We sell radio-controlled toys through shops and online, and want a palm-sized flyer for first-time pilots aged 14 and over.
Please design a mini six-axis quadcopter: four rotors, kept level by six-axis motion sensing. The handset and USB charging lead exist already.

1. Volume is 200,000 a year. Factory cost of the aircraft alone should stay under US$6.
2. It fits in 150 x 150 mm over everything that sticks out, stands no more than 40 mm high, and weighs at most 45 g ready to fly.
3. It flies for 6 minutes on a charge and hovers on 8.5 W or less, from a 3.7 V rechargeable supply.
4. Near the end of a charge it can still lift 1.2 times its own weight.
5. Beginners hit walls. After a square bump into a flat wall at 1 m/s, no blade has touched anything and nothing is bent.
6. It survives falls from 1.5 m onto a hard floor. Whatever comes loose goes back by hand.
7. The battery is charged outside the toy and changed by hand, without tools, in under a minute. The toy must not land on it on a hard floor.
8. It answers our 2.4 GHz handset at 25 m.
9. The box says "six-axis", so from the shelf it should look as if it had six arms. The pilot must tell front from rear at 10 m, in a dim room too.
10. We are a toy factory with our own toolroom, plastics and assembly lines. Sheet metal, castings, turned parts, wood, rubber, printed parts, electronics, motors and packaging all come from suppliers nearby.

## Design

**Aiming for six minutes in the palm of a hand**

Spare lift and width pull against each other, so I start with the rotors. I work with 38 g all-up, the weight to aim at, which is 0.093 N for each rotor. As drawn the aircraft comes to about 44 g, and the list at the end shows what that costs; the hover figures before it are for 38 g.

Big slow propellers need less shaft power, but more torque. With 8 mm between neighbouring discs and 6.4 mm from blade tip to the outside of a guard, the width is twice the diameter plus 20.8 mm, so 150 mm would admit 64 mm propellers. At 56 mm I estimate that hover takes 0.59 mNm at 16,500 rpm. Torque for the same lift grows with diameter, so 64 mm would need 0.67 mNm, against 0.7 mNm rated for a 7 x 20 mm coreless motor. That would use nearly all of the continuous rating just to hover. At 46 mm the shaft power rises by 56/46, or 22%. The motors would still draw about the same electrical power, at less current and more voltage, but on a nearly empty cell they could lift only about 1.2 times the weight, with nothing to spare. I settle on 56 mm propellers on a 64 mm square.

The motor gives 3.7 V / 4,712 rad/s = 0.785 mNm per ampere, so hover takes about 0.8 A. The mean voltage is 1.36 V of back-EMF plus 0.8 A x 1.27 ohm, or 2.4 V. Four motors therefore take 7.6 W, and electronics, lamps and the cell's own resistance bring that to about 8.5 W. Full throttle at 1.4 A gives 1.1 mNm, under the 1.5 mNm peak. The propeller presses straight onto the shaft. Gears would add a pinion, a wheel and a second shaft at each corner, and brushless motors would need four three-phase drives; neither suits a US$6 aircraft. The motor's own two bronze bushes carry the rotor, whose full lift is only about 0.18 N.

A 300 mAh lithium cell holds 1.11 Wh. Using four fifths of it at 8.5 W gives 6.3 minutes, where 250 mAh would give 5.2. Four motors at full throttle draw 5.6 A. The cell is rated for 7.5 A and the BT2.0 plug for 9 A, both 15 A in bursts. The plug is also the main switch, which saves one.

**Four arms that look like six**

A circuit board can serve as the whole frame. It would need a panel about 77 mm square in place of a 28 mm one, seven and a half times the area, and would still lack a body. I choose two white ABS shells that meet along the arms, with the small board lying flat in the middle. Its gyro and accelerometer give the six-axis sensing; how steadily they keep the aircraft level is to be tested in flight.

For the six-armed look, two more motors alone would bring 38 g to 44.4 g before their propellers, and the limit is 45 g. Instead a short stub on each side carries a fixed red vane 31 mm long. The front propellers are red and the rear ones white. Lamps under the arms are blue in front and red behind.

The propellers are PA6 in two hands, one for each diagonal, so that their torques cancel. One mould for each hand runs in both colours. Small pips under the anticlockwise blades match a pip under their arms, so an assembler can sort them by touch. The bore has three flats on a 0.95 mm circle, which grip the 1 mm shaft.

**Keeping the blades off the wall**

A full ring round each rotor protects best, though the rotors would have to stand 5 mm further apart. An arc of 112 degrees on three spokes is enough for a flat wall, which touches it at most 45 degrees off the arm's line. But it would leave a gap of nearly 49 mm between neighbours on each side, where a chair leg or a finger could reach the blades. So each guard is an arc of 200 degrees on five spokes. That leaves 7 mm, through which a vane still passes, and adds about 0.3 g a rotor. The rest of the ring and a sixth spoke would add 0.2 g more, on the sides that face the body and the next rotor.

Two of the spokes stand where a flat wall touches, and these are 3 mm wide. At 1.4 mm, like the others, they would bend for good: a square bump at 1 m/s would give about 12 N, half of it on one spoke of each guard that hits. The rail stands 6.5 mm above the spoke's middle, so the stress would be 6 x 6.5 / 1.0 mm³ = 39 MPa, and polypropylene yields at about 33. The wider spoke is 2.3 times as stiff and draws a harder knock, about 18 N, but its stress is only 9 x 6.5 / 2.25 mm³ = 26 MPa. The extra width adds 0.2 g a rotor.

The rail's inner face clears the blade tips by 5.2 mm, and the knobs at its ends by 3.4 mm. The spokes pass about 4 mm under the lowest point of the blades. The guards are polypropylene, which bends before it breaks. Each slides onto a sleeve of the upper shell and snaps into its arm with a barbed peg. The barb is sloped, so a hard knock or a firm pull frees the guard and a thumb puts it back. The vanes hold in the same way.

**Closing two shells round four motors**

At 200,000 a year every kind of plastic piece earns its own steel mould, so I shape the pieces to keep those moulds simple: walls of about 1 mm, draft, and few slides. The six cooling openings round each pod straddle the seam, so each shell has only notches in its rim. Three vents in the bowl let air in from below; each motor sheds 0.8² x 1.27 = 0.8 W in hover.

Three ribs in the lower pod grip the can at 6.91 mm. The upper sleeve ends in a lip 0.1 mm above the can, so closing the shells traps the motor without a fastener. Four 1.4 x 5 mm screws hold the shells 24.3 mm from the centre. The pods lie 21 mm further out, so a snap hook in each arm keeps the seam shut there.

The cell slides into an open cage under the belly, which needs no door. A foam pad holds it down, and a hook on a springy tongue in the floor stands behind it. The hook must drop about 3.3 mm on a tongue 19.5 mm long and 1.1 mm thick, a strain of 1.5 x 1.1 x 3.3 / 19.5² = 1.4%. Snap-fit tables allow ABS about 1.8% once, but only some 1.1% when it bends often, as here. So the tongue must grow to about 23 mm, or its hook get lower; the model has neither yet. The rear 11.5 mm of the cell is free for the fingers, and a notch in front lets one push it out. Hollow feet under the pods hold the cage 2.1 mm off the floor.

**Wires and assembly**

Motor and lamp leads run through the arms and are soldered to the board from above; connectors would add cost and weight. The battery lead leaves through a slot in the belly that grips it and spares its joints. The aerial is a quarter wave, 300/2.44/4 = 31 mm, laid into the left stub. The controller reads the motor current and cuts a blocked rotor after 0.3 s. By then the winding has taken 2.9² x 1.27 x 0.3 = 3.2 J and warmed by about 20 K.

The order is: pad, lamps and motors into the lower shell; board, with its socket passed down through the belly; two board screws; soldering; a bare test run; upper shell and four screws; guards, vanes, propellers, cell. The board lies on four posts, held by two screws and located by one peg, so it can't be screwed down turned round. For service, guards, vanes and propellers pull off, and the body opens once four screws are out and the four snap hooks are pressed back from below. A new motor needs a soldering iron.

**Against the list**

- Volume: not shown. A year takes 800,000 guards, 400,000 vanes and 400,000 propellers of each hand; the moulds' cavities and cycle times have to be worked out.
- Cost: not costed. Direct drive, brushed motors, the small board, soldered leads and the plug as switch serve it. Bought parts, moulding and assembly must be priced and added up against the US$6 before release.
- Size: met, 133 x 133 x 33 mm over guards and hubs, against 150 x 150 x 40 mm.
- Mass: about 44 g by estimate, to be weighed: nearly 43 g for the pieces and a good 1 g for leads, solder and the board's components. That leaves less than 1 g to the limit.
- Flight time and hover power: missed. The guards' spokes cost about 2% of the lift in drag, so the rotors carry 44 g as if it were 45 g. That takes 8.5 x (45/38)^1.5 = 11 W and cuts the flight to 4.9 minutes. It also takes 0.59 x 45/38 = 0.70 mNm, the motors' whole continuous rating. Some 7 g of the 19 g of moulded parts must come off before release, without failing the falls or the wall bump. How to do that has still to be worked out, and the model doesn't have it yet.
- Lift on a spent cell: about 56 g by estimate, 1.24 times the 45 g that weight and drag come to. To be tested.
- Wall bump: to be tested. I expect a spoke to reach the blade at 11 x 2.3 = 25 N, and a 1 m/s bump to give about 18 N. The spoke then bears 26 MPa, four fifths of what makes polypropylene yield.
- Falls from 1.5 m: to be tested.
- Battery: met for tool-free removal, though the tongue has yet to be made to last, and for floor clearance, with 2.1 mm under the cage; the time for a change is to be tested. The cell comes out to be charged, but I still have to ask whether the existing USB lead fits its BT2.0 plug and suits 300 mAh. On deep carpet the cage will touch.
- Handset at 25 m: to be tested, once its radio protocol is known.
- Six-armed look: met, with four motor arms and two stubs. Front from rear at 10 m: to be tested.

One more weakness: a finger pressed hard between two neighbouring guards can still push their ends toward the blades. One 1.4 mm end spoke would reach them at about 11 / 2 = 5.5 N, less than a finger can press. The end spokes must be made stiffer, and that has to be tested before release.

design.py (build123d, millimetres) builds the pieces and their assembly, and ends with product, the parts list, where each made piece names the folder of its shop programs. Its other words: bodies: what moves as one, the first standing still; joins: how the copies of a body hold; joints: a tree, each at 0 in the pose drawn; cables: drawn only; order: each copy with the way it comes from, and how far; show: about six seconds of the product at work; yearly: how many are made in a year; spec: the ratings, loads, sizes and flows of such a product; drives: what moves each axis; balances: it walks, flies, swims or balances. Part 1 of 2:

FILE: design.py
"""Palm-sized toy quadcopter: two moulded shells, four coreless motors, four guards and two side vanes. The nose points to -x."""

import functools
import math

from build123d import *


# Rotors. Places on an arm are measured along it from the centre, and across it.
ROTOR_SPACING = 64
ARM_REACH = ROTOR_SPACING / math.sqrt(2)
ROTOR_Z = 31
ARMS = {"front left": 225, "front right": 135, "rear right": 45, "rear left": 315}  # heading of each arm
BLADE_HEADING = {"front left": 138, "front right": 65, "rear right": 139, "rear left": 37}
CLOCKWISE, ANTICLOCKWISE = -1, 1
HAND = {"front left": CLOCKWISE, "front right": ANTICLOCKWISE, "rear right": CLOCKWISE, "rear left": ANTICLOCKWISE}
UP, DOWN = 1, -1

# Skin
WALL = 1.0
DRAFT = 1.0
SHUT_OFF = 3  # lean of the faces on which a blade of the mould shuts on its core
LEAD_IN = 0.3
PLAY = 0.15  # between moulded faces that must clear each other
PRESS = 0.04  # takes the shake out of parts that a barb or a post keeps in
WAIST, WAIST_RADIUS = 19.5, 28  # the hollow side between two arms
WAIST_ROUND = 12.5  # how far the upper shell rounds in from its rim at the waist
CROWN_Z, ARM_TOP_Z = 26, 21
SEAM_Z, POD_SEAM_Z = 16, 13
DROOP_FROM, DROOP_TO = 25, 38  # the seam falls between these radii
BELLY_DEPTH = 3.5
BELLY_Z = SEAM_Z - BELLY_DEPTH
OVERRUN = 0.6  # each skin starts this far past the seam, which gives its rim draft
POD_R, POD_TOP_R, POD_TOP_Z, POD_BOWL_R = 6.5, 5.2, 22, 5
FOOT_D, FOOT_H, FOOT_ROUND = 3.8, 3, 1.4  # a hollow foot under each pod keeps the cell's cage off the ground
BOWL_VENT_AT, BOWL_VENT_L, BOWL_VENT_W = 3.5, 1.6, 2.8  # three vents round the foot let air through the pod
WINDOW_W, WINDOW_H, PORT_D, PORT_ANGLE, ARM_PORT_AT = 3.8, 2.8, 2.0, 45, 40.3  # openings on the seam that cool the motor
SIDE_REACH, SIDE_POD_R, SIDE_POD_TOP_Z, SIDE_POD_FOOT_Z = 36.5, 3.4, 21.5, 10.4
STUB_ROWS = [(13, 10.6, 21.8, 3.0), (17.5, 7.1, 21.2, 3.0), (22, 4.7, 20.4, 2.9), (26.5, 3.5, 19.6, 2.6), (31, 3.0, 18.9, 2.3), (35.7, 2.8, 18.4, 2.0)]  # y, half width, top, depth under the seam
STUB_BLEND = 4  # each stub flows out of the waist
EYE_X, EYE_Y, EYE_Z, EYE_D = -17.9, 3, 18.3, 1.3  # two small holes in the nose

# Coreless motor 720: can 7 x 20, shaft 1 x 5
MOTOR_D, MOTOR_L, MOTOR_TOP_Z = 7, 20, 27
MOTOR_FOOT_Z = MOTOR_TOP_Z - MOTOR_L
SHAFT_D, SHAFT_OUT = 1, 5
CAN_WALL, TUBE_D, TUBE_L, BUSH_D, BUSH_L = 0.3, 2.4, 15, 2, 1.5
MAGNET_D, MAGNET_L, CUP_D, CUP_WALL, CUP_TOP = 5, 13, 6.1, 0.4, 1.6
CUP_GAP, CUP_FLOOR, COMMUTATOR_D, COMMUTATOR_L, END_CAP_L = 0.5, 0.9, 1.6, 2, 3
RIB_T, RIB_TOP_Z, RIB_BACK_R, RIB_LEDGE, RIB_CRUSH, RIB_GRIP_L = 1.0, 17, 4.6, 0.6, 0.09, 6.5  # three crush ribs grip each can
SLEEVE_D, SLEEVE_BORE, SLEEVE_EYE_D, SLEEVE_LIP = 8.8, 7.1, 5, 0.8  # the upper pod runs on as a sleeve, whose lip traps the can
SLEEVE_TOP_Z, SLEEVE_DRAFT = MOTOR_TOP_Z + 0.1 + SLEEVE_LIP, 0.8

# Shell screws and board screws: all 1.4 x 5, thread-forming
SCREW_D, SCREW_L, SCREW_HEAD_D, SCREW_HEAD_H, SCREW_POINT = 1.4, 5, 2.7, 1.16, 1.12
PILOT_D, CLEAR_D, BOSS_D = 1.1, 1.6, 3.1
SHELL_SCREW_AT, SHELL_SCREW_Z, SHELL_PILOT_DEPTH = 24.3, 14.2, 7
WELL_D, WELL_BOSS_D, SPIGOT = 3.3, 5.4, 0.8  # the head lies in a well; the upper boss pilots in the lower one
SPINE_T, SPINE_Z = 0.9, 14.8  # rib along each arm

# Snap hook in each arm
HOOK_AT, HOOK_T, HOOK_W, HOOK_BEND = 37.1, 1.0, 2.1, 0.75  # HOOK_W: at the barb; the hook widens toward its root
BARB, BARB_LAND, BARB_Z, BARB_H = 0.6, 0.4, 11.5, 1.8
KEYHOLE_L, KEYHOLE_W = 1.8, 2.8  # length of the window over the barb, which also takes the guard's peg; width of the slot that the hook passes
KEEPER_Z = 15.8  # lower edge of the tab that the guard's peg hooks under

# Lamps: 3 mm LEDs
LAMP_AT, LAMP_Z, LAMP_D, LAMP_FLANGE_D, LAMP_FLANGE_H = 30.8, 16.3, 3, 3.8, 1
LAMP_L, LAMP_LEG_L, LAMP_LEG_T, LAMP_GRIP, LAMP_BOSS_D = 5.16, 4, 0.5, 2.6, 5.1
LAMP_POST_L = 2  # a post of the upper shell reaches between the legs and keeps the lamp in

# Flight board
BOARD_SIZE, BOARD_T, BOARD_CORNER, BOARD_Z = 28, 0.8, 2, 18.2
BOARD_POST_AT, BOARD_PEG_D = 16, CLEAR_D - 2 * PLAY
BOARD_SCREW_ARMS, BOARD_PEG_ARM = ("front left", "rear right"), "front right"
MOTOR_PAD, LAMP_PAD = (15.3, 2.5), (14, 3.8)  # along and across an arm; plus lies to its left
POWER_PADS = {"plus": (-4.7, 12.3), "minus": (-2.3, 12.3)}
AERIAL_PAD = (4, -12.6)
MOTOR_LEAD_D, LAMP_LEAD_D, POWER_LEAD_D = 0.6, 0.5, 1.3
LEAD_HOLE_D, POWER_HOLE_D = 0.6, 1.2
LEAD_BEND = 3.4  # radius of every bend, in diameters of the wire
LEAD_EXIT, LEAD_RISER, LEAD_DIP, LEAD_LANE = (1, 0.4), (-3.6, 2.2), 2.3, 3.3  # a motor lead's way round the can and along the arm

# Cell 752030 with its protection board; the largest is 32.5 x 20.5 x 7.8, and it swells to 8.4
CELL_L, CELL_W, CELL_H, CELL_EDGE, CELL_LEAD_Y = 32, 20, 7.5, 1.5, 6

# Its cage: open in front for a fingertip, and short enough to leave the cell's rear third free on both sides
BAY_L, BAY_W, BAY_H, BAY_DRAFT = 33, 21, 8.8, 0.5  # at the front; the bay widens toward the tail
BAY_X, BAY_ROOF_Z, CAGE_REAR, CAGE_WALL = -17.5, BELLY_Z - 0.25, 4, 1.3
BAY_FLOOR_Z = BAY_ROOF_Z - BAY_H
CAGE_FRONT, CAGE_W, CAGE_FLOOR_Z = BAY_X - WALL, BAY_W + 2 * CAGE_WALL, BAY_FLOOR_Z - CAGE_WALL
MOUTH_L, MOUTH_FLARE = 2, 0.4  # lead-in of the side walls
FINGER_W, FINGER_DEPTH = 14, 4  # the notch through which the cell is pushed out
PAD_L, PAD_W, PAD_T, PAD_X = 8, 14, 2, -2  # foam on the roof presses the cell to the floor
ROOF_SLOT_X, ROOF_SLOT_L, ROOF_SLOT_W, ROOF_SLOT_PITCH = -11, 7, 3.6, 6
TONGUE_ROOT, TONGUE_END, TONGUE_W, TONGUE_SLIT = -4, 23.5, 13.6, 1.2  # the middle of the floor runs on as a spring tongue, and ends in a thumb tab
LATCH_X, LATCH_Z = BAY_X + BAY_L, BAY_FLOOR_Z + 2 * CELL_EDGE  # its hook reaches past the cell's rounded edge onto the flat end
LATCH_W, LATCH_LAND, LATCH_RAMP, LATCH_EASE = 5, 1.4, 30, 0.2
CELL_X, CELL_Z = LATCH_X - CELL_L, BAY_FLOOR_Z + CELL_H / 2  # the cell lies on the floor and against the hook

# Battery plug and socket, BT2.0: two 1 mm banana pins; the pair hangs free on its leads beside the cage
PIN_PITCH, PIN_D = 2.4, 1
SOCKET_L, SOCKET_W, SOCKET_H, SOCKET_WALL, SOCKET_DEPTH = 8.5, 3.8, 6.4, 0.5, 4.5
SOCKET_X, SOCKET_Y, SOCKET_Z = 0, 24, CELL_Z  # middle of its mouth
PLUG_OUT, PLUG_KEY = 6.5, 1.0
LEAD_HATCH = (3.9, 14.8, 7.2, 4.4)  # x, y, length, width: the socket passes it, and its leads are then pressed sideways into a slot that grips them
LEAD_SLOT_Y = 13.4

# Guard
COLLAR_D, COLLAR_FOOT_Z, COLLAR_LIP, COLLAR_EYE_D = 10.5, POD_TOP_Z + PLAY, 0.7, 6
COLLAR_TOP_Z, COLLAR_GRIP = SLEEVE_TOP_Z + COLLAR_LIP, 0.02  # it slides onto the pod's sleeve, and doesn't touch the motor
RAIL_R, RAIL_T, RAIL_H, RAIL_END_H, RAIL_SWEEP = 33.8, 1.2, 3.0, 1.4, 200  # neighbouring rails end 7 mm apart: too little for a finger, enough for a vane
KNOB_D, KNOB_R = 2.9, 32.9
SPOKE_TOP_Z, SPOKE_W, SPOKE_H, SPOKE_ROOT_H, SPOKE_EDGE = 25.6, 1.4, 2.2, 3.0, 0.3  # deepest at the root, to keep clear of the blade in a bump
SPOKE_ANGLE, SPOKE_BEND_AT = 45, 25
WALL_SPOKE_W = 3.0  # the two spokes that stand where a flat wall touches the rail
GUARD_SEAM_Z = SPOKE_TOP_Z - 0.6
BRACE_R, BRACE_H = 10.8, 1.3
TAIL_L, TAIL_W, TAIL_END_H = 8.6, 4.4, 1.4
PEG_X, PEG_T, PEG_W, PEG_BARB_W = HOOK_AT + KEYHOLE_L - 0.1 - ARM_REACH, 0.9, 2.6, 1.4  # PEG_X: the face with the barb
PEG_BARB, PEG_SLOPE, HEEL_Z = 0.75, 30, 20.6  # the slope lets the guard go at a firm pull; the peg bends below its heel

# Propeller, 56 mm; three flats on a circle of 0.95 grip the 1 mm shaft, and the bore is relieved between them
PROP_PITCH, PROP_BORE, PROP_RELIEF = 30, 0.95, 1.1
BLADE_ROWS = [(0.8, 3.2, 1.0), (4, 4.9, 0.9), (8, 6.2, 0.8), (12, 7.1, 0.75), (16, 7.5, 0.7), (20, 7.4, 0.65), (24, 6.7, 0.6), (26.3, 5.8, 0.55), (27.5, 4.4, 0.5),
              (28, 2.6, 0.4)]
BLADE_CAMBER, BLADE_ROOT_ANGLE = 0.05, 18
AEROFOIL = [(0.03, 0.6), (0.1, 0.9), (0.35, 1), (0.65, 0.95), (0.86, 0.8), (1, 0.45)]  # share of the chord, share of the thickness
PIP_D, PIP_H, BLADE_PIP_ROW, ARM_PIP_AT = 1.4, 0.3, 1, 27.5  # pips under the B blades and under their arms tell the hands apart
HUB_D, HUB_FOOT_D, HUB_ABOVE, HUB_BELOW, HUB_ROUND = 4, 3.5, 2, 3, 1.2

# Side vane: a fixed dummy rotor on each stub
VANE_Z, VANE_T, VANE_RISE, VANE_HUB_D = 22.5, 1.1, 3, 3.8
VANE_ROWS = [(-15.5, 0), (-14.6, 1.6), (-12, 2.2), (-7, 2.2), (0, 1.6), (5, 2.1), (10.5, 2.7), (14.4, 2.1), (15.8, 0)]  # from its hub outward, half width
PRONG_T, PRONG_W, PRONG_L, PRONG_GAP = 0.8, 2, 5.5, 1.2  # its split peg
PRONG_BARB, PRONG_SLOPE = 0.35, 30  # the slope lets the vane go at a firm pull


def sin(degrees):
    return math.sin(math.radians(degrees))


def cos(degrees):
    return math.cos(math.radians(degrees))


def tan(degrees):
    return math.tan(math.radians(degrees))


def on_arm(arm, along=ARM_REACH, z=0, across=0):
    return Rot(0, 0, ARMS[arm]) * Pos(along, across, z)


def level(z):
    return Plane.XY.offset(z)


# The skin


def droop(radius):
    """0 under the body, 1 at the pods."""
    return min(max((radius - DROOP_FROM) / (DROOP_TO - DROOP_FROM), 0), 1)


def seam(radius):
    return SEAM_Z - (SEAM_Z - POD_SEAM_Z) * droop(radius)


def crest(radius, side):
    """Height of the back (UP) or the belly (DOWN) along the middle of an arm."""
    if side == UP:
        return ARM_TOP_Z + (CROWN_Z - ARM_TOP_Z) * cos(90 * radius / ARM_REACH) ** 2
    return BELLY_Z - (SEAM_Z - POD_SEAM_Z) * sin(90 * droop(radius)) ** 2


def arch(points, ways, corners):
    """A section: a spline through the points, closed by straight lines through the corners."""
    curve = Edge.make_spline(points, ways, parameters=list(range(len(points))), scale=False)
    return Wire([curve, *Wire.make_polygon([points[-1], *corners, points[0]], close=False).edges()])


def flank_section(angle, run, side, wall):
    """Square to the rim, at an angle along the waist and a run along the arm: a quarter ellipse that goes on over the crest."""
    centre = WAIST + WAIST_RADIUS
    neck = centre * cos(45) - WAIST_RADIUS
    rim = Vector(centre - WAIST_RADIUS * cos(angle) + run * sin(angle), WAIST_RADIUS * sin(angle) + run * cos(angle))
    inward, foot = Vector(-cos(angle), sin(angle)), seam(rim.length) - side * OVERRUN
    width = neck + (WAIST_ROUND - neck) * cos(2 * angle) ** 3 if side == UP else BELLY_DEPTH + OVERRUN
    step = math.radians(15)
    shoulder = [(width - (width - wall) * cos(t), sin(t)) for t in range(0, 90, 15)]
    back = [(width + (width - wall) * step * k + WAIST_ROUND * cos(2 * angle) ** 2 * (k / 5) ** 3, 1) for k in range(6)]
    spots = [(rim + inward * depth, rise) for depth, rise in shoulder + back]
    points = [p + Vector(0, 0, foot + (crest(p.length, side) - side * wall - foot) * rise) for p, rise in spots]
    ways = [Vector(0, 0, (points[len(shoulder)].Z - foot) * step), (points[-1] * 3 - points[-2] * 4 + points[-3]) / 2]
    return arch(points, ways, [Vector(p.X, p.Y, foot - side * 3) for p in (points[-1], points[0] + inward)])


def stub_section(y, half, top, depth, side, wall):
    """Across a side stub: half an ellipse."""
    foot = seam(y) - side * OVERRUN
    rise = (top if side == UP else seam(y) - depth) - side * wall - foot
    points = [Vector((half - wall) * cos(t), y, foot + rise * sin(t)) for t in range(0, 181, 15)]
    way = Vector(0, 0, rise * math.radians(15))
    return arch(points, [way, -way], [Vector(0, y, foot - side * 2)])


@functools.cache
def beyond_seam(side):
    """All that lies on the other shell's side of the seam."""
    far, end = 2 * ROTOR_SPACING, SEAM_Z - side * ROTOR_SPACING
    with BuildPart() as beyond:
        with BuildSketch(Plane.XZ):
            Polygon((0, SEAM_Z), (DROOP_FROM, SEAM_Z), (DROOP_TO, POD_SEAM_Z), (far, POD_SEAM_Z), (far, end), (0, end), align=None)
        revolve(axis=Axis.Z)
    return beyond.part


def motor_pod(side, wall):
    """About z: a barrel that narrows to the guard's collar, or the bowl under it with its foot."""
    r, start, lean = POD_R - wall, POD_SEAM_Z - side * 2, tan(2 * DRAFT)
    with BuildPart() as pod:
        with BuildSketch(Plane.XZ) as section:
            if side == UP:
                shoulder = (POD_TOP_R - 0.7 * wall, POD_TOP_Z - wall)
                with BuildLine():
                    Polyline((r, POD_SEAM_Z - OVERRUN), (r, start), (0, start), (0, shoulder[1]), shoulder)
                    TangentArc((r, POD_SEAM_Z - OVERRUN), shoulder, tangent=(0, 1))
                make_face()
            else:
                bottom, foot_r = FOOT_H + wall, FOOT_D / 2 - wall
                Polygon((0, start), (0, bottom), (r - lean * (POD_SEAM_Z - bottom), bottom), (r + lean * (start - POD_SEAM_Z), start), align=None)
                fillet(section.vertices().group_by(Axis.Y)[0].sort_by(Axis.X)[-1], POD_BOWL_R - wall)
                Polygon((0, wall), (foot_r - lean * FOOT_H, wall), (foot_r + lean * WALL, bottom + WALL), (0, bottom + WALL), align=None)
                fillet(section.vertices().group_by(Axis.Y)[0].sort_by(Axis.X)[-1], FOOT_ROUND - wall)
        revolve(axis=Axis.Z)
    return pod.part


def side_pod(side, wall):
    """About z: a post with a rounded shoulder, or its round bottom."""
    middle = seam(SIDE_REACH)
    start = middle - side * 3
    end = SIDE_POD_TOP_Z - wall if side == UP else SIDE_POD_FOOT_Z + wall
    r = lambda z: SIDE_POD_R - wall - side * (z - middle) * tan(DRAFT)
    with BuildPart() as pod:
        with BuildSketch(Plane.XZ) as section:
            Polygon((0, start), (r(start), start), (r(end), end), (0, end), align=None)
            fillet(section.vertices().group_by(Axis.Y)[-1 if side == UP else 0].sort_by(Axis.X)[-1], (1.3 if side == UP else 2.1) - wall)
        revolve(axis=Axis.Z)
    return pod.part


@functools.cache
def skin(side, wall=0.0):
    """The body above (UP) or below (DOWN) the seam as one solid; with a wall, the room inside it."""
    run_out = (ARM_REACH - 1 - (WAIST + WAIST_RADIUS) * cos(45)) / 3
    stations = [(-45, -k * run_out) for k in (3, 2, 1)] + [(7.5 * k, 0) for k in range(-6, 7)] + [(45, k * run_out) for k in (1, 2, 3)]
    with BuildPart() as flank:  # from the crest of one arm to the next
        add(Solid.make_loft([flank_section(angle, run, side, wall) for angle, run in stations]))
        with BuildSketch():
            Polygon((0, 0), (ROTOR_SPACING, -ROTOR_SPACING), (ROTOR_SPACING, ROTOR_SPACING), align=None)
        extrude(amount=ROTOR_Z, mode=Mode.INTERSECT)
    flanks = [flank.part.solid().rotate(Axis.Z, 90 * k) for k in range(4)]
    stub = Solid.make_loft([stub_section(*row, side, wall) for row in STUB_ROWS])
    large_pod, small_pod = motor_pod(side, wall), side_pod(side, wall)
    with BuildPart() as body:
        add(flanks[0].fuse(*flanks[1:], glue=True))
        with PolarLocations(0, 2):
            add(stub)
        with PolarLocations(ARM_REACH, 4, 45):
            add(large_pod)
        with PolarLocations(SIDE_REACH, 2, 90):
            add(small_pod)
    return body.part


def outside(side):
    """The skin, cut off at the seam, with its stubs blended into the waist."""
    at_stub_root = lambda edge: abs(edge.center().X) < WALL and abs(abs(edge.center().Y) - WAIST) < STUB_BLEND and edge.bounding_box().size.Z > WALL
    with BuildPart() as body:
        add(skin(side))
        add(beyond_seam(side), mode=Mode.SUBTRACT)
        fillet(body.edges().filter_by(at_stub_root), STUB_BLEND)
    return body.part


# Features that repeat on the arms; each is drawn on an arm that points along +x


def at_each_arm():
    return PolarLocations(0, len(ARMS), 45)


def pod_windows():
    """Cutters for the cooling openings that straddle the seam."""
    inside, through = RIB_BACK_R - 0.6, POD_R - RIB_BACK_R + 1.2
    with BuildPart() as cutters:
        for way in (1, -1):
            for at, heading, width, height in ((ARM_REACH, 90, WINDOW_W, WINDOW_H), (ARM_REACH, PORT_ANGLE, PORT_D, 0), (ARM_PORT_AT, 90, PORT_D, 0)):
                outward = (cos(heading), way * sin(heading), 0)
                with BuildSketch(Plane((at, 0, POD_SEAM_Z), x_dir=(-outward[1], outward[0], 0), z_dir=outward).offset(inside)):
                    SlotOverall(width, height) if height else Circle(width / 2)
                extrude(amount=through)
    return cutters.part


def hook_flanks():
    """The wedge whose two sides hook, keyhole and keeper share."""
    half = lambda z: HOOK_W / 2 + (z - BARB_Z + PLAY) * tan(SHUT_OFF)
    with BuildPart() as wedge:
        with BuildSketch(Plane.YZ):
            Polygon((-half(0), 0), (half(0), 0), (half(ROTOR_Z), ROTOR_Z), (-half(ROTOR_Z), ROTOR_Z), align=None)
        extrude(amount=ARM_REACH)
    return wedge.part


def keyhole():
    """Cutter for the window over a hook's barb; it also forms the hook's outer face and the keeper's inner one."""
    low, flanks = BARB_Z - PLAY, hook_flanks()
    spread = lambda z: (z - low) * tan(DRAFT / 2)
    edge = HOOK_AT + KEYHOLE_L + spread(KEEPER_Z)
    with BuildPart() as cutter:
        with BuildSketch(Plane.XZ):
            Polygon((HOOK_AT, low), (edge - (KEEPER_Z - low) * tan(SHUT_OFF), low), (edge, KEEPER_Z), (HOOK_AT + KEYHOLE_L + spread(CROWN_Z), CROWN_Z),
                    (HOOK_AT - spread(CROWN_Z), CROWN_Z), align=None)
        extrude(amount=HOOK_W, both=True)
        add(flanks, mode=Mode.INTERSECT)
    return cutter.part


def eyes():
    with BuildPart() as cutters:
        with Locations((EYE_X, EYE_Y, EYE_Z), (EYE_X, -EYE_Y, EYE_Z)):
            Cone(EYE_D / 2, EYE_D / 2 + 0.1, CROWN_Z - EYE_Z, align=(Align.CENTER, Align.CENTER, Align.MIN))
    return cutters.part


def revolved(at, profile):
    """A boss or a hole about an upright axis on the arm, from (radius, z) corners whose two ends are joined to that axis."""
    with BuildPart() as feature:
        with BuildSketch(Plane.XZ):
            Polygon((at, profile[0][1]), *[(at + r, z) for r, z in profile], (at, profile[-1][1]), align=None)
        revolve(axis=Axis((at, 0, 0), (0, 0, 1)))
    return feature.part


def upper_fittings():
    """What hangs from the back of an arm: screw boss, lamp post, snap hook and the keeper of the guard's peg."""
    foot, root = SHELL_SCREW_Z + WALL, crest(SHELL_SCREW_AT, UP) - WALL / 2
    boss = revolved(SHELL_SCREW_AT, [(BOSS_D / 2 - LEAD_IN / 2, foot), (BOSS_D / 2, foot + LEAD_IN), (BOSS_D / 2 + (root - foot) * tan(DRAFT), root)])
    pilot = revolved(SHELL_SCREW_AT, [(SCREW_D / 2, foot), (PILOT_D / 2, foot + LEAD_IN), (PILOT_D / 2 - 0.05, foot + SHELL_PILOT_DEPTH)])
    land, hook_root, flanks = BARB_Z - PLAY - BARB_LAND, crest(HOOK_AT, UP) - WALL / 2, hook_flanks()
    with BuildPart() as fittings:
        with BuildSketch(level(land)):
            with Locations((HOOK_AT + (BARB - HOOK_T) / 2, 0)):
                Rectangle(HOOK_T + BARB, 2 * HOOK_W)
        extrude(amount=hook_root - land, taper=-DRAFT)
        for at, length, width, low in ((LAMP_AT, LAMP_POST_L, SPINE_T, LAMP_Z + PLAY), (HOOK_AT + KEYHOLE_L + WALL / 2, WALL + PLAY, 2 * HOOK_W, KEEPER_Z)):
            with BuildSketch(level(low)):
                with Locations((at, 0)):
                    Rectangle(length, width)
            extrude(amount=crest(at, UP) - WALL / 2 - low, taper=-DRAFT / 2)
        add(flanks, mode=Mode.INTERSECT)
        with BuildSketch(level(BARB_Z - BARB_H)):
            with Locations((HOOK_AT - 0.6 * HOOK_T, 0)):
                Rectangle(0.6 * HOOK_T, HOOK_W - LEAD_IN)
        loft([fittings.pending_faces[0], fittings.faces().sort_by(Axis.Z)[0]], ruled=True)
        add(boss)
        add(pilot, mode=Mode.SUBTRACT)
    return fittings.part


def pod_sleeve():
    """Stands on the upper pod, covers the can and carries the guard."""
    r, foot = SLEEVE_D / 2, POD_TOP_Z - WALL / 2
    with BuildPart() as sleeve:
        with BuildSketch(Plane.XZ) as section, Locations((ARM_REACH, 0)):
            Polygon((0, foot), (r + (SLEEVE_TOP_Z - foot) * tan(SLEEVE_DRAFT), foot), (r, SLEEVE_TOP_Z), (0, SLEEVE_TOP_Z), align=None)
            fillet(section.vertices().group_by(Axis.Y)[-1].sort_by(Axis.X)[-1], SLEEVE_LIP / 2)
        revolve(axis=Axis((ARM_REACH, 0, 0), (0, 0, 1)))
    return sleeve.part


def make_upper_shell():
    fittings, windows, key, light_holes, sleeve = upper_fittings(), pod_windows(), keyhole(), eyes(), pod_sleeve()
    under_lip, mouth = SLEEVE_TOP_Z - SLEEVE_LIP, SLEEVE_BORE / 2 + (MOTOR_TOP_Z - POD_TOP_Z) * tan(SLEEVE_DRAFT)
    motor_hole = revolved(ARM_REACH, [(mouth + 2 * LEAD_IN, POD_TOP_Z - 1.2 * WALL), (mouth, POD_TOP_Z - 0.4 * WALL), (SLEEVE_BORE / 2, under_lip), (SLEEVE_EYE_D / 2, under_lip),
                                      (SLEEVE_EYE_D / 2, SLEEVE_TOP_Z)])
    with BuildPart() as shell:
        add(outside(UP))
        add(skin(UP, WALL), mode=Mode.SUBTRACT)
        with at_each_arm():
            add([fittings, sleeve])
            add([key, motor_hole, windows], mode=Mode.SUBTRACT)
        add(light_holes, mode=Mode.SUBTRACT)
        with BuildSketch(level(SIDE_POD_TOP_Z - PRONG_L)):  # ribs that the vanes' barbs catch under
            with PolarLocations(SIDE_REACH, 2, 90):
                Rectangle(2 * SIDE_POD_R - 1.4 * WALL, SPINE_T)
        extrude(amount=PRONG_L - 0.8 * WALL, taper=-DRAFT / 2)
        with BuildSketch(level(SIDE_POD_TOP_Z)):  # holes for their pegs
            with PolarLocations(SIDE_REACH, 2, 90):
                Rectangle(2 * PRONG_T + PRONG_GAP - PRESS, PRONG_W + 2 * PLAY)
        extrude(amount=-PRONG_L, mode=Mode.SUBTRACT)
    return shell.part


def lower_fittings():
    """What stands in the trough of an arm: board post, spine, screw boss, lamp socket, catch and motor ribs."""
    wider = lambda z: (z - BELLY_Z + BELLY_DEPTH) * tan(DRAFT)
    post = lambda at, d, top: revolved(at, [(d / 2 + wider(top), BELLY_Z - BELLY_DEPTH), (d / 2, top)])
    posts = [post(BOARD_POST_AT, BOSS_D, BOARD_Z), post(SHELL_SCREW_AT, WELL_BOSS_D, SHELL_SCREW_Z + WALL + SPIGOT), post(LAMP_AT, LAMP_BOSS_D, LAMP_Z - LAMP_FLANGE_H)]
    catch_from, catch_to = HOOK_AT - HOOK_T - HOOK_BEND - WALL, HOOK_AT + BARB + 1.6 * WALL
    grip = (MOTOR_D - RIB_CRUSH) / 2
    with BuildPart() as rib:
        with BuildSketch(Plane.XZ):
            Polygon((grip - RIB_LEDGE - (MOTOR_FOOT_Z - FOOT_H) * tan(DRAFT), FOOT_H), (POD_R, FOOT_H), (POD_R, POD_SEAM_Z), (RIB_BACK_R + WALL / 2, POD_SEAM_Z), (RIB_BACK_R, RIB_TOP_Z),
                    (grip + LEAD_IN, RIB_TOP_Z), (grip, MOTOR_FOOT_Z + RIB_GRIP_L), (grip, MOTOR_FOOT_Z), (grip - RIB_LEDGE, MOTOR_FOOT_Z), align=None)
        extrude(amount=RIB_T, both=True)
        with BuildSketch(level(RIB_TOP_Z)):
            Rectangle(4 * POD_R, RIB_T)
        extrude(amount=-RIB_TOP_Z, taper=-DRAFT * 0.6, mode=Mode.INTERSECT)
    with BuildPart() as under:  # all that lies under the middle of the wall
        add(beyond_seam(UP))
        add(skin(DOWN, WALL / 2).rotate(Axis.Z, -45), mode=Mode.SUBTRACT)
    with BuildPart() as fittings:
        add(posts)
        with BuildSketch(level(SPINE_Z)):
            with Locations(((BOARD_POST_AT + LAMP_AT) / 2, 0)):
                Rectangle(LAMP_AT - BOARD_POST_AT, SPINE_T)
        extrude(amount=-SPINE_Z / 2, taper=-DRAFT / 2)
        with BuildSketch(level(BARB_Z + WALL)):
            with Locations(((catch_from + catch_to) / 2, 0)):
                RectangleRounded(catch_to - catch_from, KEYHOLE_W + 2 * WALL, WALL / 2)
            with Locations(((LAMP_AT + HOOK_AT) / 2, 0)):
                Rectangle(HOOK_AT - LAMP_AT, SPINE_T)
        extrude(amount=-BELLY_DEPTH - WALL)
        with Locations((ARM_REACH, 0)), PolarLocations(0, 3):
            add(rib.part)
        add(under.part, mode=Mode.SUBTRACT)
    return fittings.part


def wells():
    """Cutters from under an arm: the screw's well, the lamp's mouth, the recess for the barb and the bowl's vents."""
    low, seat = BELLY_Z - BELLY_DEPTH - WALL, LAMP_Z - LAMP_FLANGE_H - LAMP_GRIP
    screw = revolved(SHELL_SCREW_AT, [(WELL_D / 2 + 0.1, low), (WELL_D / 2, SHELL_SCREW_Z)])
    lamp = revolved(LAMP_AT, [(LAMP_FLANGE_D / 2, low), ((LAMP_D + LEAD_IN) / 2, seat)])
    recess_from, recess_to = HOOK_AT - HOOK_T - HOOK_BEND, HOOK_AT + BARB + 0.6 * WALL
    with BuildPart() as cutters:
        with BuildSketch(level(BARB_Z)):
            with Locations(((recess_from + recess_to) / 2, 0)):
                Rectangle(recess_to - recess_from, KEYHOLE_W)
        extrude(amount=low - BARB_Z, taper=-DRAFT)
        with BuildSketch(level(MOTOR_FOOT_Z - WALL / 2)), Locations((ARM_REACH, 0)), PolarLocations(BOWL_VENT_AT, 3, 60):
            SlotOverall(BOWL_VENT_W, BOWL_VENT_L, rotation=90)
        extrude(amount=FOOT_H - MOTOR_FOOT_Z, taper=-DRAFT)
        add([screw, lamp])
    return cutters.part


def bores():
    """Cutters from inside an arm: screw hole and spigot seat, lamp bore, and the slot that the hook passes."""
    seat, top, flange = SHELL_SCREW_Z + WALL, SHELL_SCREW_Z + WALL + SPIGOT, LAMP_Z - LAMP_FLANGE_H
    screw = revolved(SHELL_SCREW_AT, [(CLEAR_D / 2, SHELL_SCREW_Z), (CLEAR_D / 2, seat), (BOSS_D / 2 + PLAY, seat), (BOSS_D / 2 + PLAY + 0.02, top - LEAD_IN), (BOSS_D / 2 + PLAY + LEAD_IN, top)])
    grip = (LAMP_D - PRESS) / 2
    lamp = revolved(LAMP_AT, [(grip, flange - LAMP_GRIP), (grip, flange - LEAD_IN), (grip + LEAD_IN / 2, flange)])
    back, edge = HOOK_AT - HOOK_T - HOOK_BEND, HOOK_AT + PLAY
    with BuildPart() as cutters:
        with BuildSketch(Plane.XZ):
            Polygon((back, BARB_Z), (edge, BARB_Z), (edge, BARB_Z + WALL - LEAD_IN), (edge + LEAD_IN, BARB_Z + WALL), (back, BARB_Z + WALL), align=None)
        extrude(amount=KEYHOLE_W / 2, both=True)
        add([screw, lamp])
    return cutters.part


def bay():
    """The room for the cell, with a flare at the mouth of the cage."""
    half, flare_from = BAY_W / 2 + (CAGE_REAR - BAY_X) * tan(BAY_DRAFT), CAGE_REAR - MOUTH_L
    with BuildPart() as room:
        with BuildSketch(Plane.YZ.offset(BAY_X)):
            with Locations((0, BAY_FLOOR_Z + BAY_H / 2)):
                RectangleRounded(BAY_W, BAY_H, WALL / 2)
        extrude(amount=TONGUE_END + LEAD_IN - BAY_X, taper=-BAY_DRAFT)
        with BuildPart(mode=Mode.SUBTRACT):  # the roof runs out into the belly
            with Locations((CAGE_REAR, 0, BELLY_Z - 0.05)):
                Box(BAY_L, CAGE_W, WALL, align=(Align.MIN, Align.CENTER, Align.MIN))
        with BuildSketch(level(BAY_FLOOR_Z + WALL / 2)):
            Polygon((flare_from, half - PLAY), (flare_from, PLAY - half), (CAGE_REAR, -half - MOUTH_FLARE), (TONGUE_END, -half - MOUTH_FLARE - LEAD_IN),
                    (TONGUE_END, half + MOUTH_FLARE + LEAD_IN), (CAGE_REAR, half + MOUTH_FLARE), align=None)
        extrude(amount=BAY_H - WALL)
    return room.part


def roof_vents():
    with BuildPart() as cutters:
        with BuildSketch(level(BELLY_Z - WALL)), Locations((ROOF_SLOT_X, 0)), GridLocations(0, ROOF_SLOT_PITCH, 1, 3):
            RectangleRounded(ROOF_SLOT_L, ROOF_SLOT_W, WALL)
        extrude(amount=3 * WALL, taper=-DRAFT)
    return cutters.part


def floor_cuts():
    """Cutters for the two slits that free the tongue, and for the finger notch in the floor."""
    with BuildPart() as cutters:
        with BuildSketch(level(BAY_FLOOR_Z + WALL / 2)):
            with Locations((TONGUE_ROOT + BAY_L / 2, 0)), GridLocations(0, TONGUE_W + TONGUE_SLIT, 1, 2):
                SlotOverall(BAY_L, TONGUE_SLIT)
            with Locations((BAY_X, 0)):
                RectangleRounded(2 * FINGER_DEPTH, FINGER_W - LEAD_IN, FINGER_DEPTH - WALL)
        extrude(amount=-2 * WALL, taper=-DRAFT)
    return cutters.part


def hook_hollow():
    """Cutter that cores out the hook's ramp from below."""
    with BuildPart() as cutter:
        with BuildSketch(Plane.XZ):
            corner, rise = LATCH_X + 1.1 * WALL, LATCH_Z - WALL - CAGE_FLOOR_Z
            Polygon((corner - 0.05, CAGE_FLOOR_Z), (corner + rise / tan(LATCH_RAMP), CAGE_FLOOR_Z), (corner, CAGE_FLOOR_Z + rise), align=None)
        extrude(amount=LATCH_W / 2 - WALL, both=True)
    return cutter.part


def latch_slot():
    """Cutter for the vent that runs the length of the floor and forms the face of the hook."""
    with BuildPart() as cutter:
        with BuildSketch(level(LATCH_Z)):
            with Locations((LATCH_X, 0)):
                Rectangle(BAY_L + 2 * WALL, LATCH_W + LEAD_IN, align=(Align.MAX, Align.CENTER))
        extrude(amount=-LATCH_Z, taper=-DRAFT)
    return cutter.part


def lead_hatch():
    x, y, length, width = LEAD_HATCH
    slot_end = POWER_PADS["plus"][0] - POWER_LEAD_D
    with BuildPart() as cutter:
        with BuildSketch(level(BELLY_Z + 2 * WALL)):
            with Locations((x, y)):
                RectangleRounded(length, width, WALL / 2)
            with Locations(((slot_end + x) / 2, LEAD_SLOT_Y)):
                SlotOverall(x - slot_end, POWER_LEAD_D - 2 * PRESS)
        extrude(amount=-3 * WALL, taper=-DRAFT / 2)
    return cutter.part


def cage():
    """The block of the cell's cage, with the finger notch in its front and the tongue behind."""
    height = SEAM_Z - 0.8 * WALL - CAGE_FLOOR_Z
    with BuildPart() as block:
        with BuildSketch(level(CAGE_FLOOR_Z)):
            with Locations(((CAGE_FRONT + CAGE_REAR) / 2, 0)):
                RectangleRounded(CAGE_REAR - CAGE_FRONT, CAGE_W, WALL / 2)
        extrude(amount=height, taper=-DRAFT)
        chamfer(block.faces().sort_by(Axis.Z)[0].edges(), LEAD_IN)
        with BuildSketch(Plane.YZ.offset(BAY_X)), Locations((0, CAGE_FLOOR_Z)):
            Trapezoid(FINGER_W + 2 * height * tan(DRAFT), height, 90 - DRAFT, align=(Align.CENTER, Align.MIN))
        extrude(amount=-2 * WALL, mode=Mode.SUBTRACT)
        with BuildSketch(level(CAGE_FLOOR_Z)) as tongue:
            wide, narrow = (TONGUE_W + TONGUE_SLIT) / 2, LATCH_W / 2 + 2 * WALL
            Polygon((TONGUE_ROOT, -wide), (LATCH_X, -wide), (TONGUE_END, -narrow), (TONGUE_END, narrow), (LATCH_X, wide), (TONGUE_ROOT, wide), align=None)
            fillet(tongue.vertices().group_by(Axis.X)[-1], 2 * WALL)
        extrude(amount=1.5 * WALL)
    return block.part


def pip(place):
    """A small stud that points down from a face."""
    with BuildPart() as stud:
        with Locations(place):
            Cone(PIP_D / 2 - PIP_H, PIP_D / 2, 2 * PIP_H)
    return stud.part


def make_lower_shell():
    fittings, windows, from_below, from_inside, block = lower_fittings(), pod_windows(), wells(), bores(), cage()
    cell_room, openings = bay(), [roof_vents(), floor_cuts(), latch_slot(), hook_hollow(), lead_hatch()]
    pilot = revolved(BOARD_POST_AT, [(PILOT_D / 2 - 0.05, BOARD_Z + BOARD_T - SCREW_L - 0.6), (PILOT_D / 2, BOARD_Z - LEAD_IN), (SCREW_D / 2, BOARD_Z)])
    peg = revolved(BOARD_POST_AT, [(BOARD_PEG_D / 2, BOARD_Z), (BOARD_PEG_D / 2, BOARD_Z + BOARD_T), ((BOARD_PEG_D - LEAD_IN) / 2, BOARD_Z + BOARD_T + LEAD_IN)])
    pips = [pip(on_arm(arm, ARM_PIP_AT, crest(ARM_PIP_AT, DOWN))) for arm in ARMS if HAND[arm] == ANTICLOCKWISE]
    with BuildPart() as shell:
        add(outside(DOWN))
        add([block, *pips])
        add(skin(DOWN, WALL), mode=Mode.SUBTRACT)
        with at_each_arm():
            add(fittings)
            add([from_below, from_inside, windows], mode=Mode.SUBTRACT)
        add(cell_room, mode=Mode.SUBTRACT)
        with BuildSketch(Plane.XZ):  # the tongue's hook: a ramp for the cell going in, and an eased crest for the pouch to slide on
            ramp_foot = LATCH_X + LATCH_LAND + (LATCH_Z - CAGE_FLOOR_Z - WALL / 2) / tan(LATCH_RAMP)
            Polygon((LATCH_X, CAGE_FLOOR_Z), (ramp_foot, CAGE_FLOOR_Z), (ramp_foot, CAGE_FLOOR_Z + WALL / 2), (LATCH_X + LATCH_LAND, LATCH_Z), (LATCH_X + LATCH_LAND / 2, LATCH_Z),
                    (LATCH_X, LATCH_Z - LATCH_EASE), align=None)
        extrude(amount=LATCH_W / 2, both=True)
        add(openings, mode=Mode.SUBTRACT)
        with Locations(*[on_arm(arm, 0) for arm in BOARD_SCREW_ARMS]):
            add(pilot, mode=Mode.SUBTRACT)
        with Locations(on_arm(BOARD_PEG_ARM, 0)):
            add(peg)
    return shell.part


def make_cell_pad():
    """Self-adhesive foam; its sticky face is z = 0."""
    with BuildPart() as pad:
        with BuildSketch():
            RectangleRounded(PAD_L, PAD_W, WALL)
        extrude(amount=-PAD_T)
    return pad.part


# Guard, about its motor's axis, with the rail toward +x


def peg_window():
    """Cutter through the tail; it forms the sloped top of the peg's barb."""
    low = KEEPER_Z - WALL
    lean, draft = (COLLAR_FOOT_Z - low) * tan(SHUT_OFF), (COLLAR_FOOT_Z - low) * tan(DRAFT / 2)
    with BuildPart() as cutter:  # the tail has a window for this
        with BuildSketch(level(low)), Locations((PEG_X, 0)):
            Rectangle(PEG_BARB, PEG_BARB_W, align=(Align.MIN, Align.CENTER))
        with BuildSketch(level(COLLAR_FOOT_Z)), Locations((PEG_X - draft, 0)):
            Rectangle(draft + PEG_BARB + lean, PEG_BARB_W + 2 * lean, align=(Align.MIN, Align.CENTER))
        loft(ruled=True)
        extrude(cutter.faces().sort_by(Axis.Z)[-1], amount=ROTOR_Z - COLLAR_FOOT_Z, taper=-DRAFT / 2)
        split(bisect_by=Plane((PEG_X, 0, KEEPER_Z), z_dir=(sin(PEG_SLOPE), 0, cos(PEG_SLOPE))))
    return cutter.part


def spoke(width):
    """Runs along +x under the blades, deepest at the collar, and turns up into the rail."""
    root, inner = (SLEEVE_D + COLLAR_D) / 4, RAIL_R - RAIL_T / 2
    top, under = (SPOKE_BEND_AT, SPOKE_TOP_Z), (SPOKE_BEND_AT + WALL, SPOKE_TOP_Z - SPOKE_H)
    with BuildPart() as bar:
        with BuildSketch(Plane.XZ):
            with BuildLine():
                Polyline(top, (root, SPOKE_TOP_Z), (root, SPOKE_TOP_Z - SPOKE_ROOT_H), under)
                upper = TangentArc(top, (inner + 0.1, ROTOR_Z + 0.4), tangent=(1, 0))
                lower = TangentArc(under, (inner + RAIL_T - 0.1, ROTOR_Z - 0.4), tangent=(1, 0))
                Line(upper @ 1, lower @ 1)
            make_face()
        extrude(amount=width / 2, both=True)
        chamfer(bar.edges().filter_by(lambda e: e.length > 2 * SPOKE_ROOT_H), SPOKE_EDGE)
    return bar.part


def make_guard():
    bore, bar, wall_bar, window = (SLEEVE_D - COLLAR_GRIP) / 2, spoke(SPOKE_W), spoke(WALL_SPOKE_W), peg_window()
    radial = lambda angle: Plane((0, 0, 0), x_dir=(cos(angle), sin(angle), 0), z_dir=(sin(angle), -cos(angle), 0))
    with BuildPart() as guard:
        for k in range(-6, 7):  # the rail: highest in the middle
            with BuildSketch(radial(RAIL_SWEEP * k / 12)):
                with Locations((RAIL_R, ROTOR_Z)):
                    RectangleRounded(RAIL_T, RAIL_H - (RAIL_H - RAIL_END_H) * (k / 6) ** 2, RAIL_T / 3)
        loft()
        with Locations((0, 0, ROTOR_Z)), PolarLocations(KNOB_R, 2, -RAIL_SWEEP / 2, RAIL_SWEEP, endpoint=True):
            Sphere(KNOB_D / 2, rotation=(0, 0, 180))
        with PolarLocations(0, 3, -2 * SPOKE_ANGLE, 4 * SPOKE_ANGLE, endpoint=True):
            add(bar)
        with PolarLocations(0, 2, -SPOKE_ANGLE, 2 * SPOKE_ANGLE, endpoint=True):
            add(wall_bar)
        with BuildSketch(radial(-SPOKE_ANGLE)):
            with Locations((BRACE_R, SPOKE_TOP_Z - (BRACE_H + LEAD_IN) / 2)):
                Rectangle(RAIL_T, BRACE_H)
        revolve(axis=Axis.Z, revolution_arc=2 * SPOKE_ANGLE)
        with BuildSketch(Plane.XZ):  # the tail
            Polygon((-bore, COLLAR_FOOT_Z), (-bore, SPOKE_TOP_Z + WALL / 2), (-TAIL_L, COLLAR_FOOT_Z + TAIL_END_H), (-TAIL_L, COLLAR_FOOT_Z), align=None)
        extrude(amount=TAIL_W / 2, both=True)
        fillet(guard.edges().filter_by(Axis.Z).group_by(Axis.X)[0], TAIL_W / 4)
        land = KEEPER_Z - PEG_BARB * tan(PEG_SLOPE) - BARB_LAND
        with BuildSketch(level(land - 1.2 * WALL)):  # its peg keeps the guard from turning, and hooks it to the arm
            with Locations((PEG_X - PEG_T / 2, 0)):
                Rectangle(PEG_T, PEG_W)
        extrude(amount=COLLAR_FOOT_Z - land + 1.2 * WALL, taper=-DRAFT / 2)
        chamfer(guard.faces().sort_by(Axis.Z)[0].edges().filter_by(Axis.X), LEAD_IN)
        with BuildSketch(Plane.XZ):
            Polygon((PEG_X, land - 1.2 * WALL), (PEG_X + PEG_BARB, land), (PEG_X + PEG_BARB, KEEPER_Z), (PEG_X, KEEPER_Z), align=None)
        extrude(amount=PEG_BARB_W / 2, both=True)
        with BuildSketch(Plane.XZ):  # the heel fills the keyhole and keeps the barb under its keeper
            back, arm = HOOK_AT + PLAY / 2 - ARM_REACH, PEG_X - PEG_T / 2
            Polygon((back, COLLAR_FOOT_Z), (back, HEEL_Z + LEAD_IN), (back + LEAD_IN, HEEL_Z), (arm, HEEL_Z), (arm, COLLAR_FOOT_Z), align=None)
        extrude(amount=PEG_W / 2, both=True)
        add(window, mode=Mode.SUBTRACT)
        with BuildSketch(Plane.XZ) as collar:
            Polygon((0, COLLAR_FOOT_Z), (COLLAR_D / 2 - 0.03, COLLAR_FOOT_Z), (COLLAR_D / 2, GUARD_SEAM_Z), (COLLAR_D / 2 - 0.03, COLLAR_TOP_Z), (0, COLLAR_TOP_Z), align=None)
            fillet(collar.vertices().group_by(Axis.Y)[-1].sort_by(Axis.X)[-1], COLLAR_LIP)
        revolve(axis=Axis.Z)
        fit = lambda z: (bore + (SLEEVE_TOP_Z - z) * tan(SLEEVE_DRAFT), z)
        add(revolved(0, [(fit(COLLAR_FOOT_Z)[0] + LEAD_IN, COLLAR_FOOT_Z), fit(COLLAR_FOOT_Z + 2 * LEAD_IN), fit(SLEEVE_TOP_Z), (COLLAR_EYE_D / 2, SLEEVE_TOP_Z),
                         (COLLAR_EYE_D / 2, COLLAR_TOP_Z)]), mode=Mode.SUBTRACT)
    return guard.part


# Propellers, about the shaft, with the blades' middle plane at z = 0


def blade_slope(radius):
    return min(PROP_PITCH / (2 * math.pi * radius), tan(BLADE_ROOT_ANGLE))


def camber_line(radius, chord, share, hand):
    """The point of a blade's middle surface at a share of the chord behind its nose."""
    y = hand * chord * (0.5 - share)
    return Vector(radius, y, hand * y * blade_slope(radius) + 4 * BLADE_CAMBER * chord * share * (1 - share))


def blade_section(radius, chord, thickness, hand):
    """A thin cambered aerofoil; its round nose leads and stands higher."""
    point = lambda share, lift: camber_line(radius, chord, share, hand) + Vector(0, 0, lift)
    upper, lower = ([point(share, way * full * thickness / 2) for share, full in AEROFOIL] for way in (UP, DOWN))
    spots = [*upper[::-1], point(0, 0), *lower]
    curve = Edge.make_spline(spots, parameters=list(range(len(spots))))
    return Wire([curve, Edge.make_line(spots[-1], spots[0])])


def propeller(hand):
    blade = Solid.make_loft([blade_section(*row, hand) for row in BLADE_ROWS])
    shaft_end = MOTOR_TOP_Z + SHAFT_OUT - ROTOR_Z
    mouth = revolved(0, [(PROP_RELIEF / 2 + LEAD_IN / 2, -HUB_BELOW), (PROP_BORE / 2 - LEAD_IN / 3, 2 * LEAD_IN - HUB_BELOW)])
    radius, chord, thickness = BLADE_ROWS[BLADE_PIP_ROW]
    mark = pip(Pos(camber_line(radius, chord, 0.5, hand)) * Rot(hand * BLADE_ROOT_ANGLE, 0, 0) * Pos(0, 0, -thickness / 2))
    with BuildPart() as prop:
        with BuildSketch(Plane.XZ) as hub:
            Polygon((0, -HUB_BELOW), (HUB_FOOT_D / 2, -HUB_BELOW), (HUB_D / 2, -1), (HUB_D / 2, HUB_ABOVE), (0, HUB_ABOVE), align=None)
            fillet(hub.vertices().group_by(Axis.Y)[-1].sort_by(Axis.X)[-1], HUB_ROUND)
        revolve(axis=Axis.Z)
        with PolarLocations(0, 2):
            add([blade, mark] if hand == ANTICLOCKWISE else blade)
        with BuildSketch(level(shaft_end)):
            Circle(PROP_RELIEF / 2)
            RegularPolygon(PROP_BORE / 2, 3, major_radius=False, mode=Mode.INTERSECT)
        extrude(amount=-shaft_end - HUB_BELOW, mode=Mode.SUBTRACT)
        add(mouth, mode=Mode.SUBTRACT)
    return prop.part


def make_propeller_a():
    return propeller(CLOCKWISE)


def make_propeller_b():
    return propeller(ANTICLOCKWISE)


# Side vane, about its peg, with the outer lobe toward +x and its middle at z = 0


def make_side_vane():
    seat, inner, outer = SIDE_POD_TOP_Z - VANE_Z, PRONG_GAP / 2, PRONG_GAP / 2 + PRONG_T
    catch = seat - PRONG_L
    crest_z = catch - PRONG_BARB * tan(PRONG_SLOPE)
    tip = crest_z - LEAD_IN - WALL
    with BuildPart() as vane:
        with BuildSketch(Plane.XY.rotated((0, -VANE_RISE, 0))):
            with BuildLine():
                Spline(*VANE_ROWS, *[(x, -half) for x, half in VANE_ROWS[-2:0:-1]], periodic=True)
            make_face()
        extrude(amount=VANE_T / 2, both=True)
        fillet(vane.edges().filter_by(GeomType.BSPLINE), VANE_T / 3)
        with BuildSketch(level(seat)):
            Circle(VANE_HUB_D / 2)
        extrude(amount=VANE_T * 0.8 - seat)
        fillet(vane.edges().filter_by(GeomType.CIRCLE).filter_by(lambda e: abs(e.radius - VANE_HUB_D / 2) < 0.01).sort_by(Axis.Z)[-1], VANE_T / 5)
        with BuildSketch(Plane.XZ):  # two barbed prongs
            Polygon((inner - 0.05, seat), (inner, tip), (outer - LEAD_IN, tip), (outer + PRONG_BARB, crest_z - LEAD_IN), (outer + PRONG_BARB, crest_z), (outer, catch), (outer, seat), align=None)
            mirror(about=Plane.YZ)
        extrude(amount=PRONG_W / 2, both=True)
    return vane.part


# Flight board, bare; its underside is z = 0


def arm_xy(arm, along, across=0):
    spot = on_arm(arm, along, across=across).position
    return spot.X, spot.Y


def board_mounting_holes():
    return [arm_xy(arm, BOARD_POST_AT) for arm in (*BOARD_SCREW_ARMS, BOARD_PEG_ARM)]


def lead_pads(arm, pad):
    """Plus and minus hole of a motor or a lamp."""
    return [arm_xy(arm, pad[0], way * pad[1]) for way in (1, -1)]


def make_flight_board():
    with BuildPart() as board:
        with BuildSketch():
            RectangleRounded(BOARD_SIZE, BOARD_SIZE, BOARD_CORNER)
            with Locations(*board_mounting_holes()):
                Circle(CLEAR_D / 2, mode=Mode.SUBTRACT)
            with Locations(AERIAL_PAD, *[spot for arm in ARMS for pad in (MOTOR_PAD, LAMP_PAD) for spot in lead_pads(arm, pad)]):
                Circle(LEAD_HOLE_D / 2, mode=Mode.SUBTRACT)
            with Locations(*POWER_PADS.values()):
                Circle(POWER_HOLE_D / 2, mode=Mode.SUBTRACT)
        extrude(amount=BOARD_T)
    return board.part


# Bought motor; z = 0 is the face that the shaft leaves


def sleeve(outer, inner, top, length):
    with BuildPart() as tube:
        with BuildSketch(level(top)):
            Circle(outer / 2)
            Circle(inner / 2, mode=Mode.SUBTRACT)
        extrude(amount=-length)
    return tube.part


def make_motor_can():
    """The drawn steel can, with the tube that carries magnet and bushes."""
    r = MOTOR_D / 2
    with BuildPart() as can:
        with BuildSketch(Plane.XZ) as section:
            Polygon((BUSH_D / 2, 0), (BUSH_D / 2, -TUBE_L), (TUBE_D / 2, -TUBE_L), (TUBE_D / 2, -CAN_WALL), (r - CAN_WALL, -CAN_WALL), (r - CAN_WALL, -MOTOR_L), (r, -MOTOR_L), (r, 0), align=None)
            fillet(section.vertices().group_by(Axis.Y)[-1].sort_by(Axis.X)[-1], CAN_WALL)
        revolve(axis=Axis.Z)
    return can.part


def make_motor_magnet():
    return sleeve(MAGNET_D, TUBE_D, -CUP_TOP, MAGNET_L)


def make_motor_bush():
    return sleeve(BUSH_D, SHAFT_D + 0.04, 0, BUSH_L)


def make_motor_end_cap():
    """It carries the two wire brushes and takes the shaft's end."""
    bore, hollow = MOTOR_D - 2 * CAN_WALL, MAGNET_D - WALL / 2
    with BuildPart() as cap:
        with BuildSketch(level(-MOTOR_L)):
            Circle(bore / 2)
        extrude(amount=END_CAP_L)
        with BuildSketch(level(END_CAP_L - MOTOR_L)):
            Circle(hollow / 2)
        extrude(amount=WALL - END_CAP_L, mode=Mode.SUBTRACT)
        with Locations((0, 0, END_CAP_L - MOTOR_L - COMMUTATOR_L / 3)), GridLocations(0, COMMUTATOR_D + CAN_WALL + 0.02, 1, 2):
            Box(hollow, CAN_WALL, CAN_WALL)
    return cap.part


def make_motor_winding():
    """The ironless copper cup with its commutator."""
    floor = -TUBE_L - CUP_GAP
    with BuildPart() as winding:
        with BuildSketch(Plane.XZ):
            Polygon((CUP_D / 2, -CUP_TOP), (CUP_D / 2 - CUP_WALL, -CUP_TOP), (CUP_D / 2 - CUP_WALL, floor), (SHAFT_D / 2, floor), (SHAFT_D / 2, floor - CUP_FLOOR - COMMUTATOR_L),
                    (COMMUTATOR_D / 2, floor - CUP_FLOOR - COMMUTATOR_L), (COMMUTATOR_D / 2, floor - CUP_FLOOR), (CUP_D / 2, floor - CUP_FLOOR), align=None)
        revolve(axis=Axis.Z)
    return winding.part

def make_motor_shaft():
    with BuildPart() as shaft:
        with BuildSketch(level(SHAFT_OUT)):
            Circle(SHAFT_D / 2)
        extrude(amount=WALL + 0.03 - MOTOR_L - SHAFT_OUT)
        chamfer(shaft.edges().filter_by(GeomType.CIRCLE), 0.1)
    return shaft.part


# Other bought parts


def make_cell():
    with BuildPart() as cell:
        Box(CELL_L, CELL_W, CELL_H, align=(Align.MIN, Align.CENTER, Align.CENTER))
        fillet(cell.edges(), CELL_EDGE)
    return cell.part


def plug_section():
    """The keyed outline that plug and socket share, drawn flat on the XY plane."""
    width = SOCKET_W - 2 * SOCKET_WALL
    with BuildSketch() as section:
        Rectangle(width, SOCKET_H - 2 * SOCKET_WALL)
        with Locations((-width / 2, 0)):
            Rectangle(SOCKET_WALL, PLUG_KEY)
    return section.sketch


def make_battery_socket():
    """Its mouth is at x = 0 and faces +x."""
    mouth = plug_section()
    with BuildPart() as socket:
        Box(SOCKET_L, SOCKET_W, SOCKET_H, align=(Align.MAX, Align.CENTER, Align.CENTER))
        chamfer(socket.edges().filter_by(Axis.X), LEAD_IN)
        with BuildSketch(Plane.YZ):
            add(mouth)
        extrude(amount=-SOCKET_DEPTH, mode=Mode.SUBTRACT)
        with BuildSketch(Plane.YZ.offset(-SOCKET_DEPTH)), GridLocations(0, PIN_PITCH, 1, 2):
            Circle(PIN_D / 2)
        extrude(amount=SOCKET_DEPTH - WALL)
    return socket.part


def make_battery_plug():
    body = plug_section()
    with BuildPart() as plug:
        with BuildSketch(Plane.YZ.offset(-SOCKET_DEPTH)):
            add(body)
        extrude(amount=SOCKET_DEPTH)
        with BuildSketch(Plane.YZ):  # the grip
            RectangleRounded(SOCKET_W, SOCKET_H, WALL / 2)
        extrude(amount=PLUG_OUT)
        with BuildSketch(Plane.YZ.offset(-SOCKET_DEPTH)), GridLocations(0, PIN_PITCH, 1, 2):
            Circle(PIN_D / 2)
        extrude(amount=SOCKET_DEPTH - WALL / 2, mode=Mode.SUBTRACT)
    return plug.part


def make_lamp():
    dome = LAMP_L - LAMP_D / 2
    with BuildPart() as lamp:
        with BuildSketch(Plane.XZ):
            with BuildLine():
                Polyline((0, LAMP_L), (0, 0), (LAMP_FLANGE_D / 2, 0), (LAMP_FLANGE_D / 2, LAMP_FLANGE_H), (LAMP_D / 2, LAMP_FLANGE_H), (LAMP_D / 2, dome))
                TangentArc((LAMP_D / 2, dome), (0, LAMP_L), tangent=(0, 1))
            make_face()
        revolve(axis=Axis.Z)
        with BuildSketch(), GridLocations(LAMP_D - LAMP_LEG_T, 0, 2, 1):
            Rectangle(LAMP_LEG_T, LAMP_LEG_T)
        extrude(amount=-LAMP_LEG_L)
    return lamp.part


def make_screw():
    with BuildPart() as screw:
        with BuildSketch(Plane.XZ) as section:
            Polygon((0, -SCREW_L), (0.15, -SCREW_L), (SCREW_D / 2, SCREW_POINT - SCREW_L), (SCREW_D / 2, 0), (SCREW_HEAD_D / 2, 0), (SCREW_HEAD_D / 2, SCREW_HEAD_H), (0, SCREW_HEAD_H), align=None)
            fillet(section.vertices().group_by(Axis.Y)[-1].sort_by(Axis.X)[-1], SCREW_HEAD_H / 2)
        revolve(axis=Axis.Z)
        with BuildSketch(level(SCREW_HEAD_H)), PolarLocations(0, 2, 0, 180):  # cross recess 000
            Rectangle(SCREW_D, LEAD_IN)
        extrude(amount=-SCREW_HEAD_H / 2, mode=Mode.SUBTRACT)
    return screw.part


# Wiring


def lead(diameter, colour, corners, place=Location()):
    """A wire through these corners, each of them rounded."""
    radius, spots = LEAD_BEND * diameter, [(place * Pos(*corner)).position for corner in corners]
    ways = [(b - a).normalized() for a, b in zip(spots, spots[1:])]
    through = [(spots[0], ways[0])]
    for corner, before, after in zip(spots[1:], ways, ways[1:]):
        half = before.get_angle(after) / 2
        back = radius * tan(half) if half > 10 else radius / 2
        through.append((corner - before * back, before))
        if half > 10:
            through.append((corner + (after - before).normalized() * radius * (1 / cos(half) - 1), (before + after).normalized()))
        through.append((corner + after * back, after))
    through.append((spots[-1], ways[-1]))
    return {"d": diameter, "finish": f"{colour} plastic", "through": [["frame", [round(v, 2) for v in spot], [round(v, 3) for v in way]] for spot, way in through]}


def motor_lead(arm, way):
    """Down from the end cap, round in the bowl, up beside the can, along the arm and over the board's edge into its top."""
    colour = {CLOCKWISE: ("red", "blue"), ANTICLOCKWISE: ("white", "black")}[HAND[arm]][way < 0]
    start, riser, bowl_z = (ARM_REACH + LEAD_EXIT[0], LEAD_EXIT[1]), (ARM_REACH + LEAD_RISER[0], LEAD_RISER[1]), MOTOR_FOOT_Z - LEAD_DIP
    top = BOARD_Z + BOARD_T
    corners = [(*start, MOTOR_FOOT_Z), (*start, bowl_z), (*riser, bowl_z), (*riser, POD_SEAM_Z), (HOOK_AT, LEAD_LANE, POD_SEAM_Z + LEAD_IN),
               (SHELL_SCREW_AT - 0.5, LEAD_LANE, SPINE_Z), (MOTOR_PAD[0] + 3.6, MOTOR_PAD[1], top + 2.2), (*MOTOR_PAD, top + 2.2), (*MOTOR_PAD, top)]
    return lead(MOTOR_LEAD_D, colour, [(along, way * across, z) for along, across, z in corners], on_arm(arm, 0))


def lamp_lead(arm, way):
    """From a leg of the lamp, past the screw boss and down into the board."""
    top = BOARD_Z + BOARD_T
    corners = [(LAMP_AT - LAMP_LEG_T / 2, (LAMP_D - LAMP_LEG_T) / 2, LAMP_Z + 3), (SHELL_SCREW_AT + 1.5, 2.5, top + 0.8), (*LAMP_PAD, top + 2.2), (*LAMP_PAD, top)]
    return lead(LAMP_LEAD_D, "yellow" if way > 0 else "grey", [(along, way * across, z) for along, across, z in corners], on_arm(arm, 0))
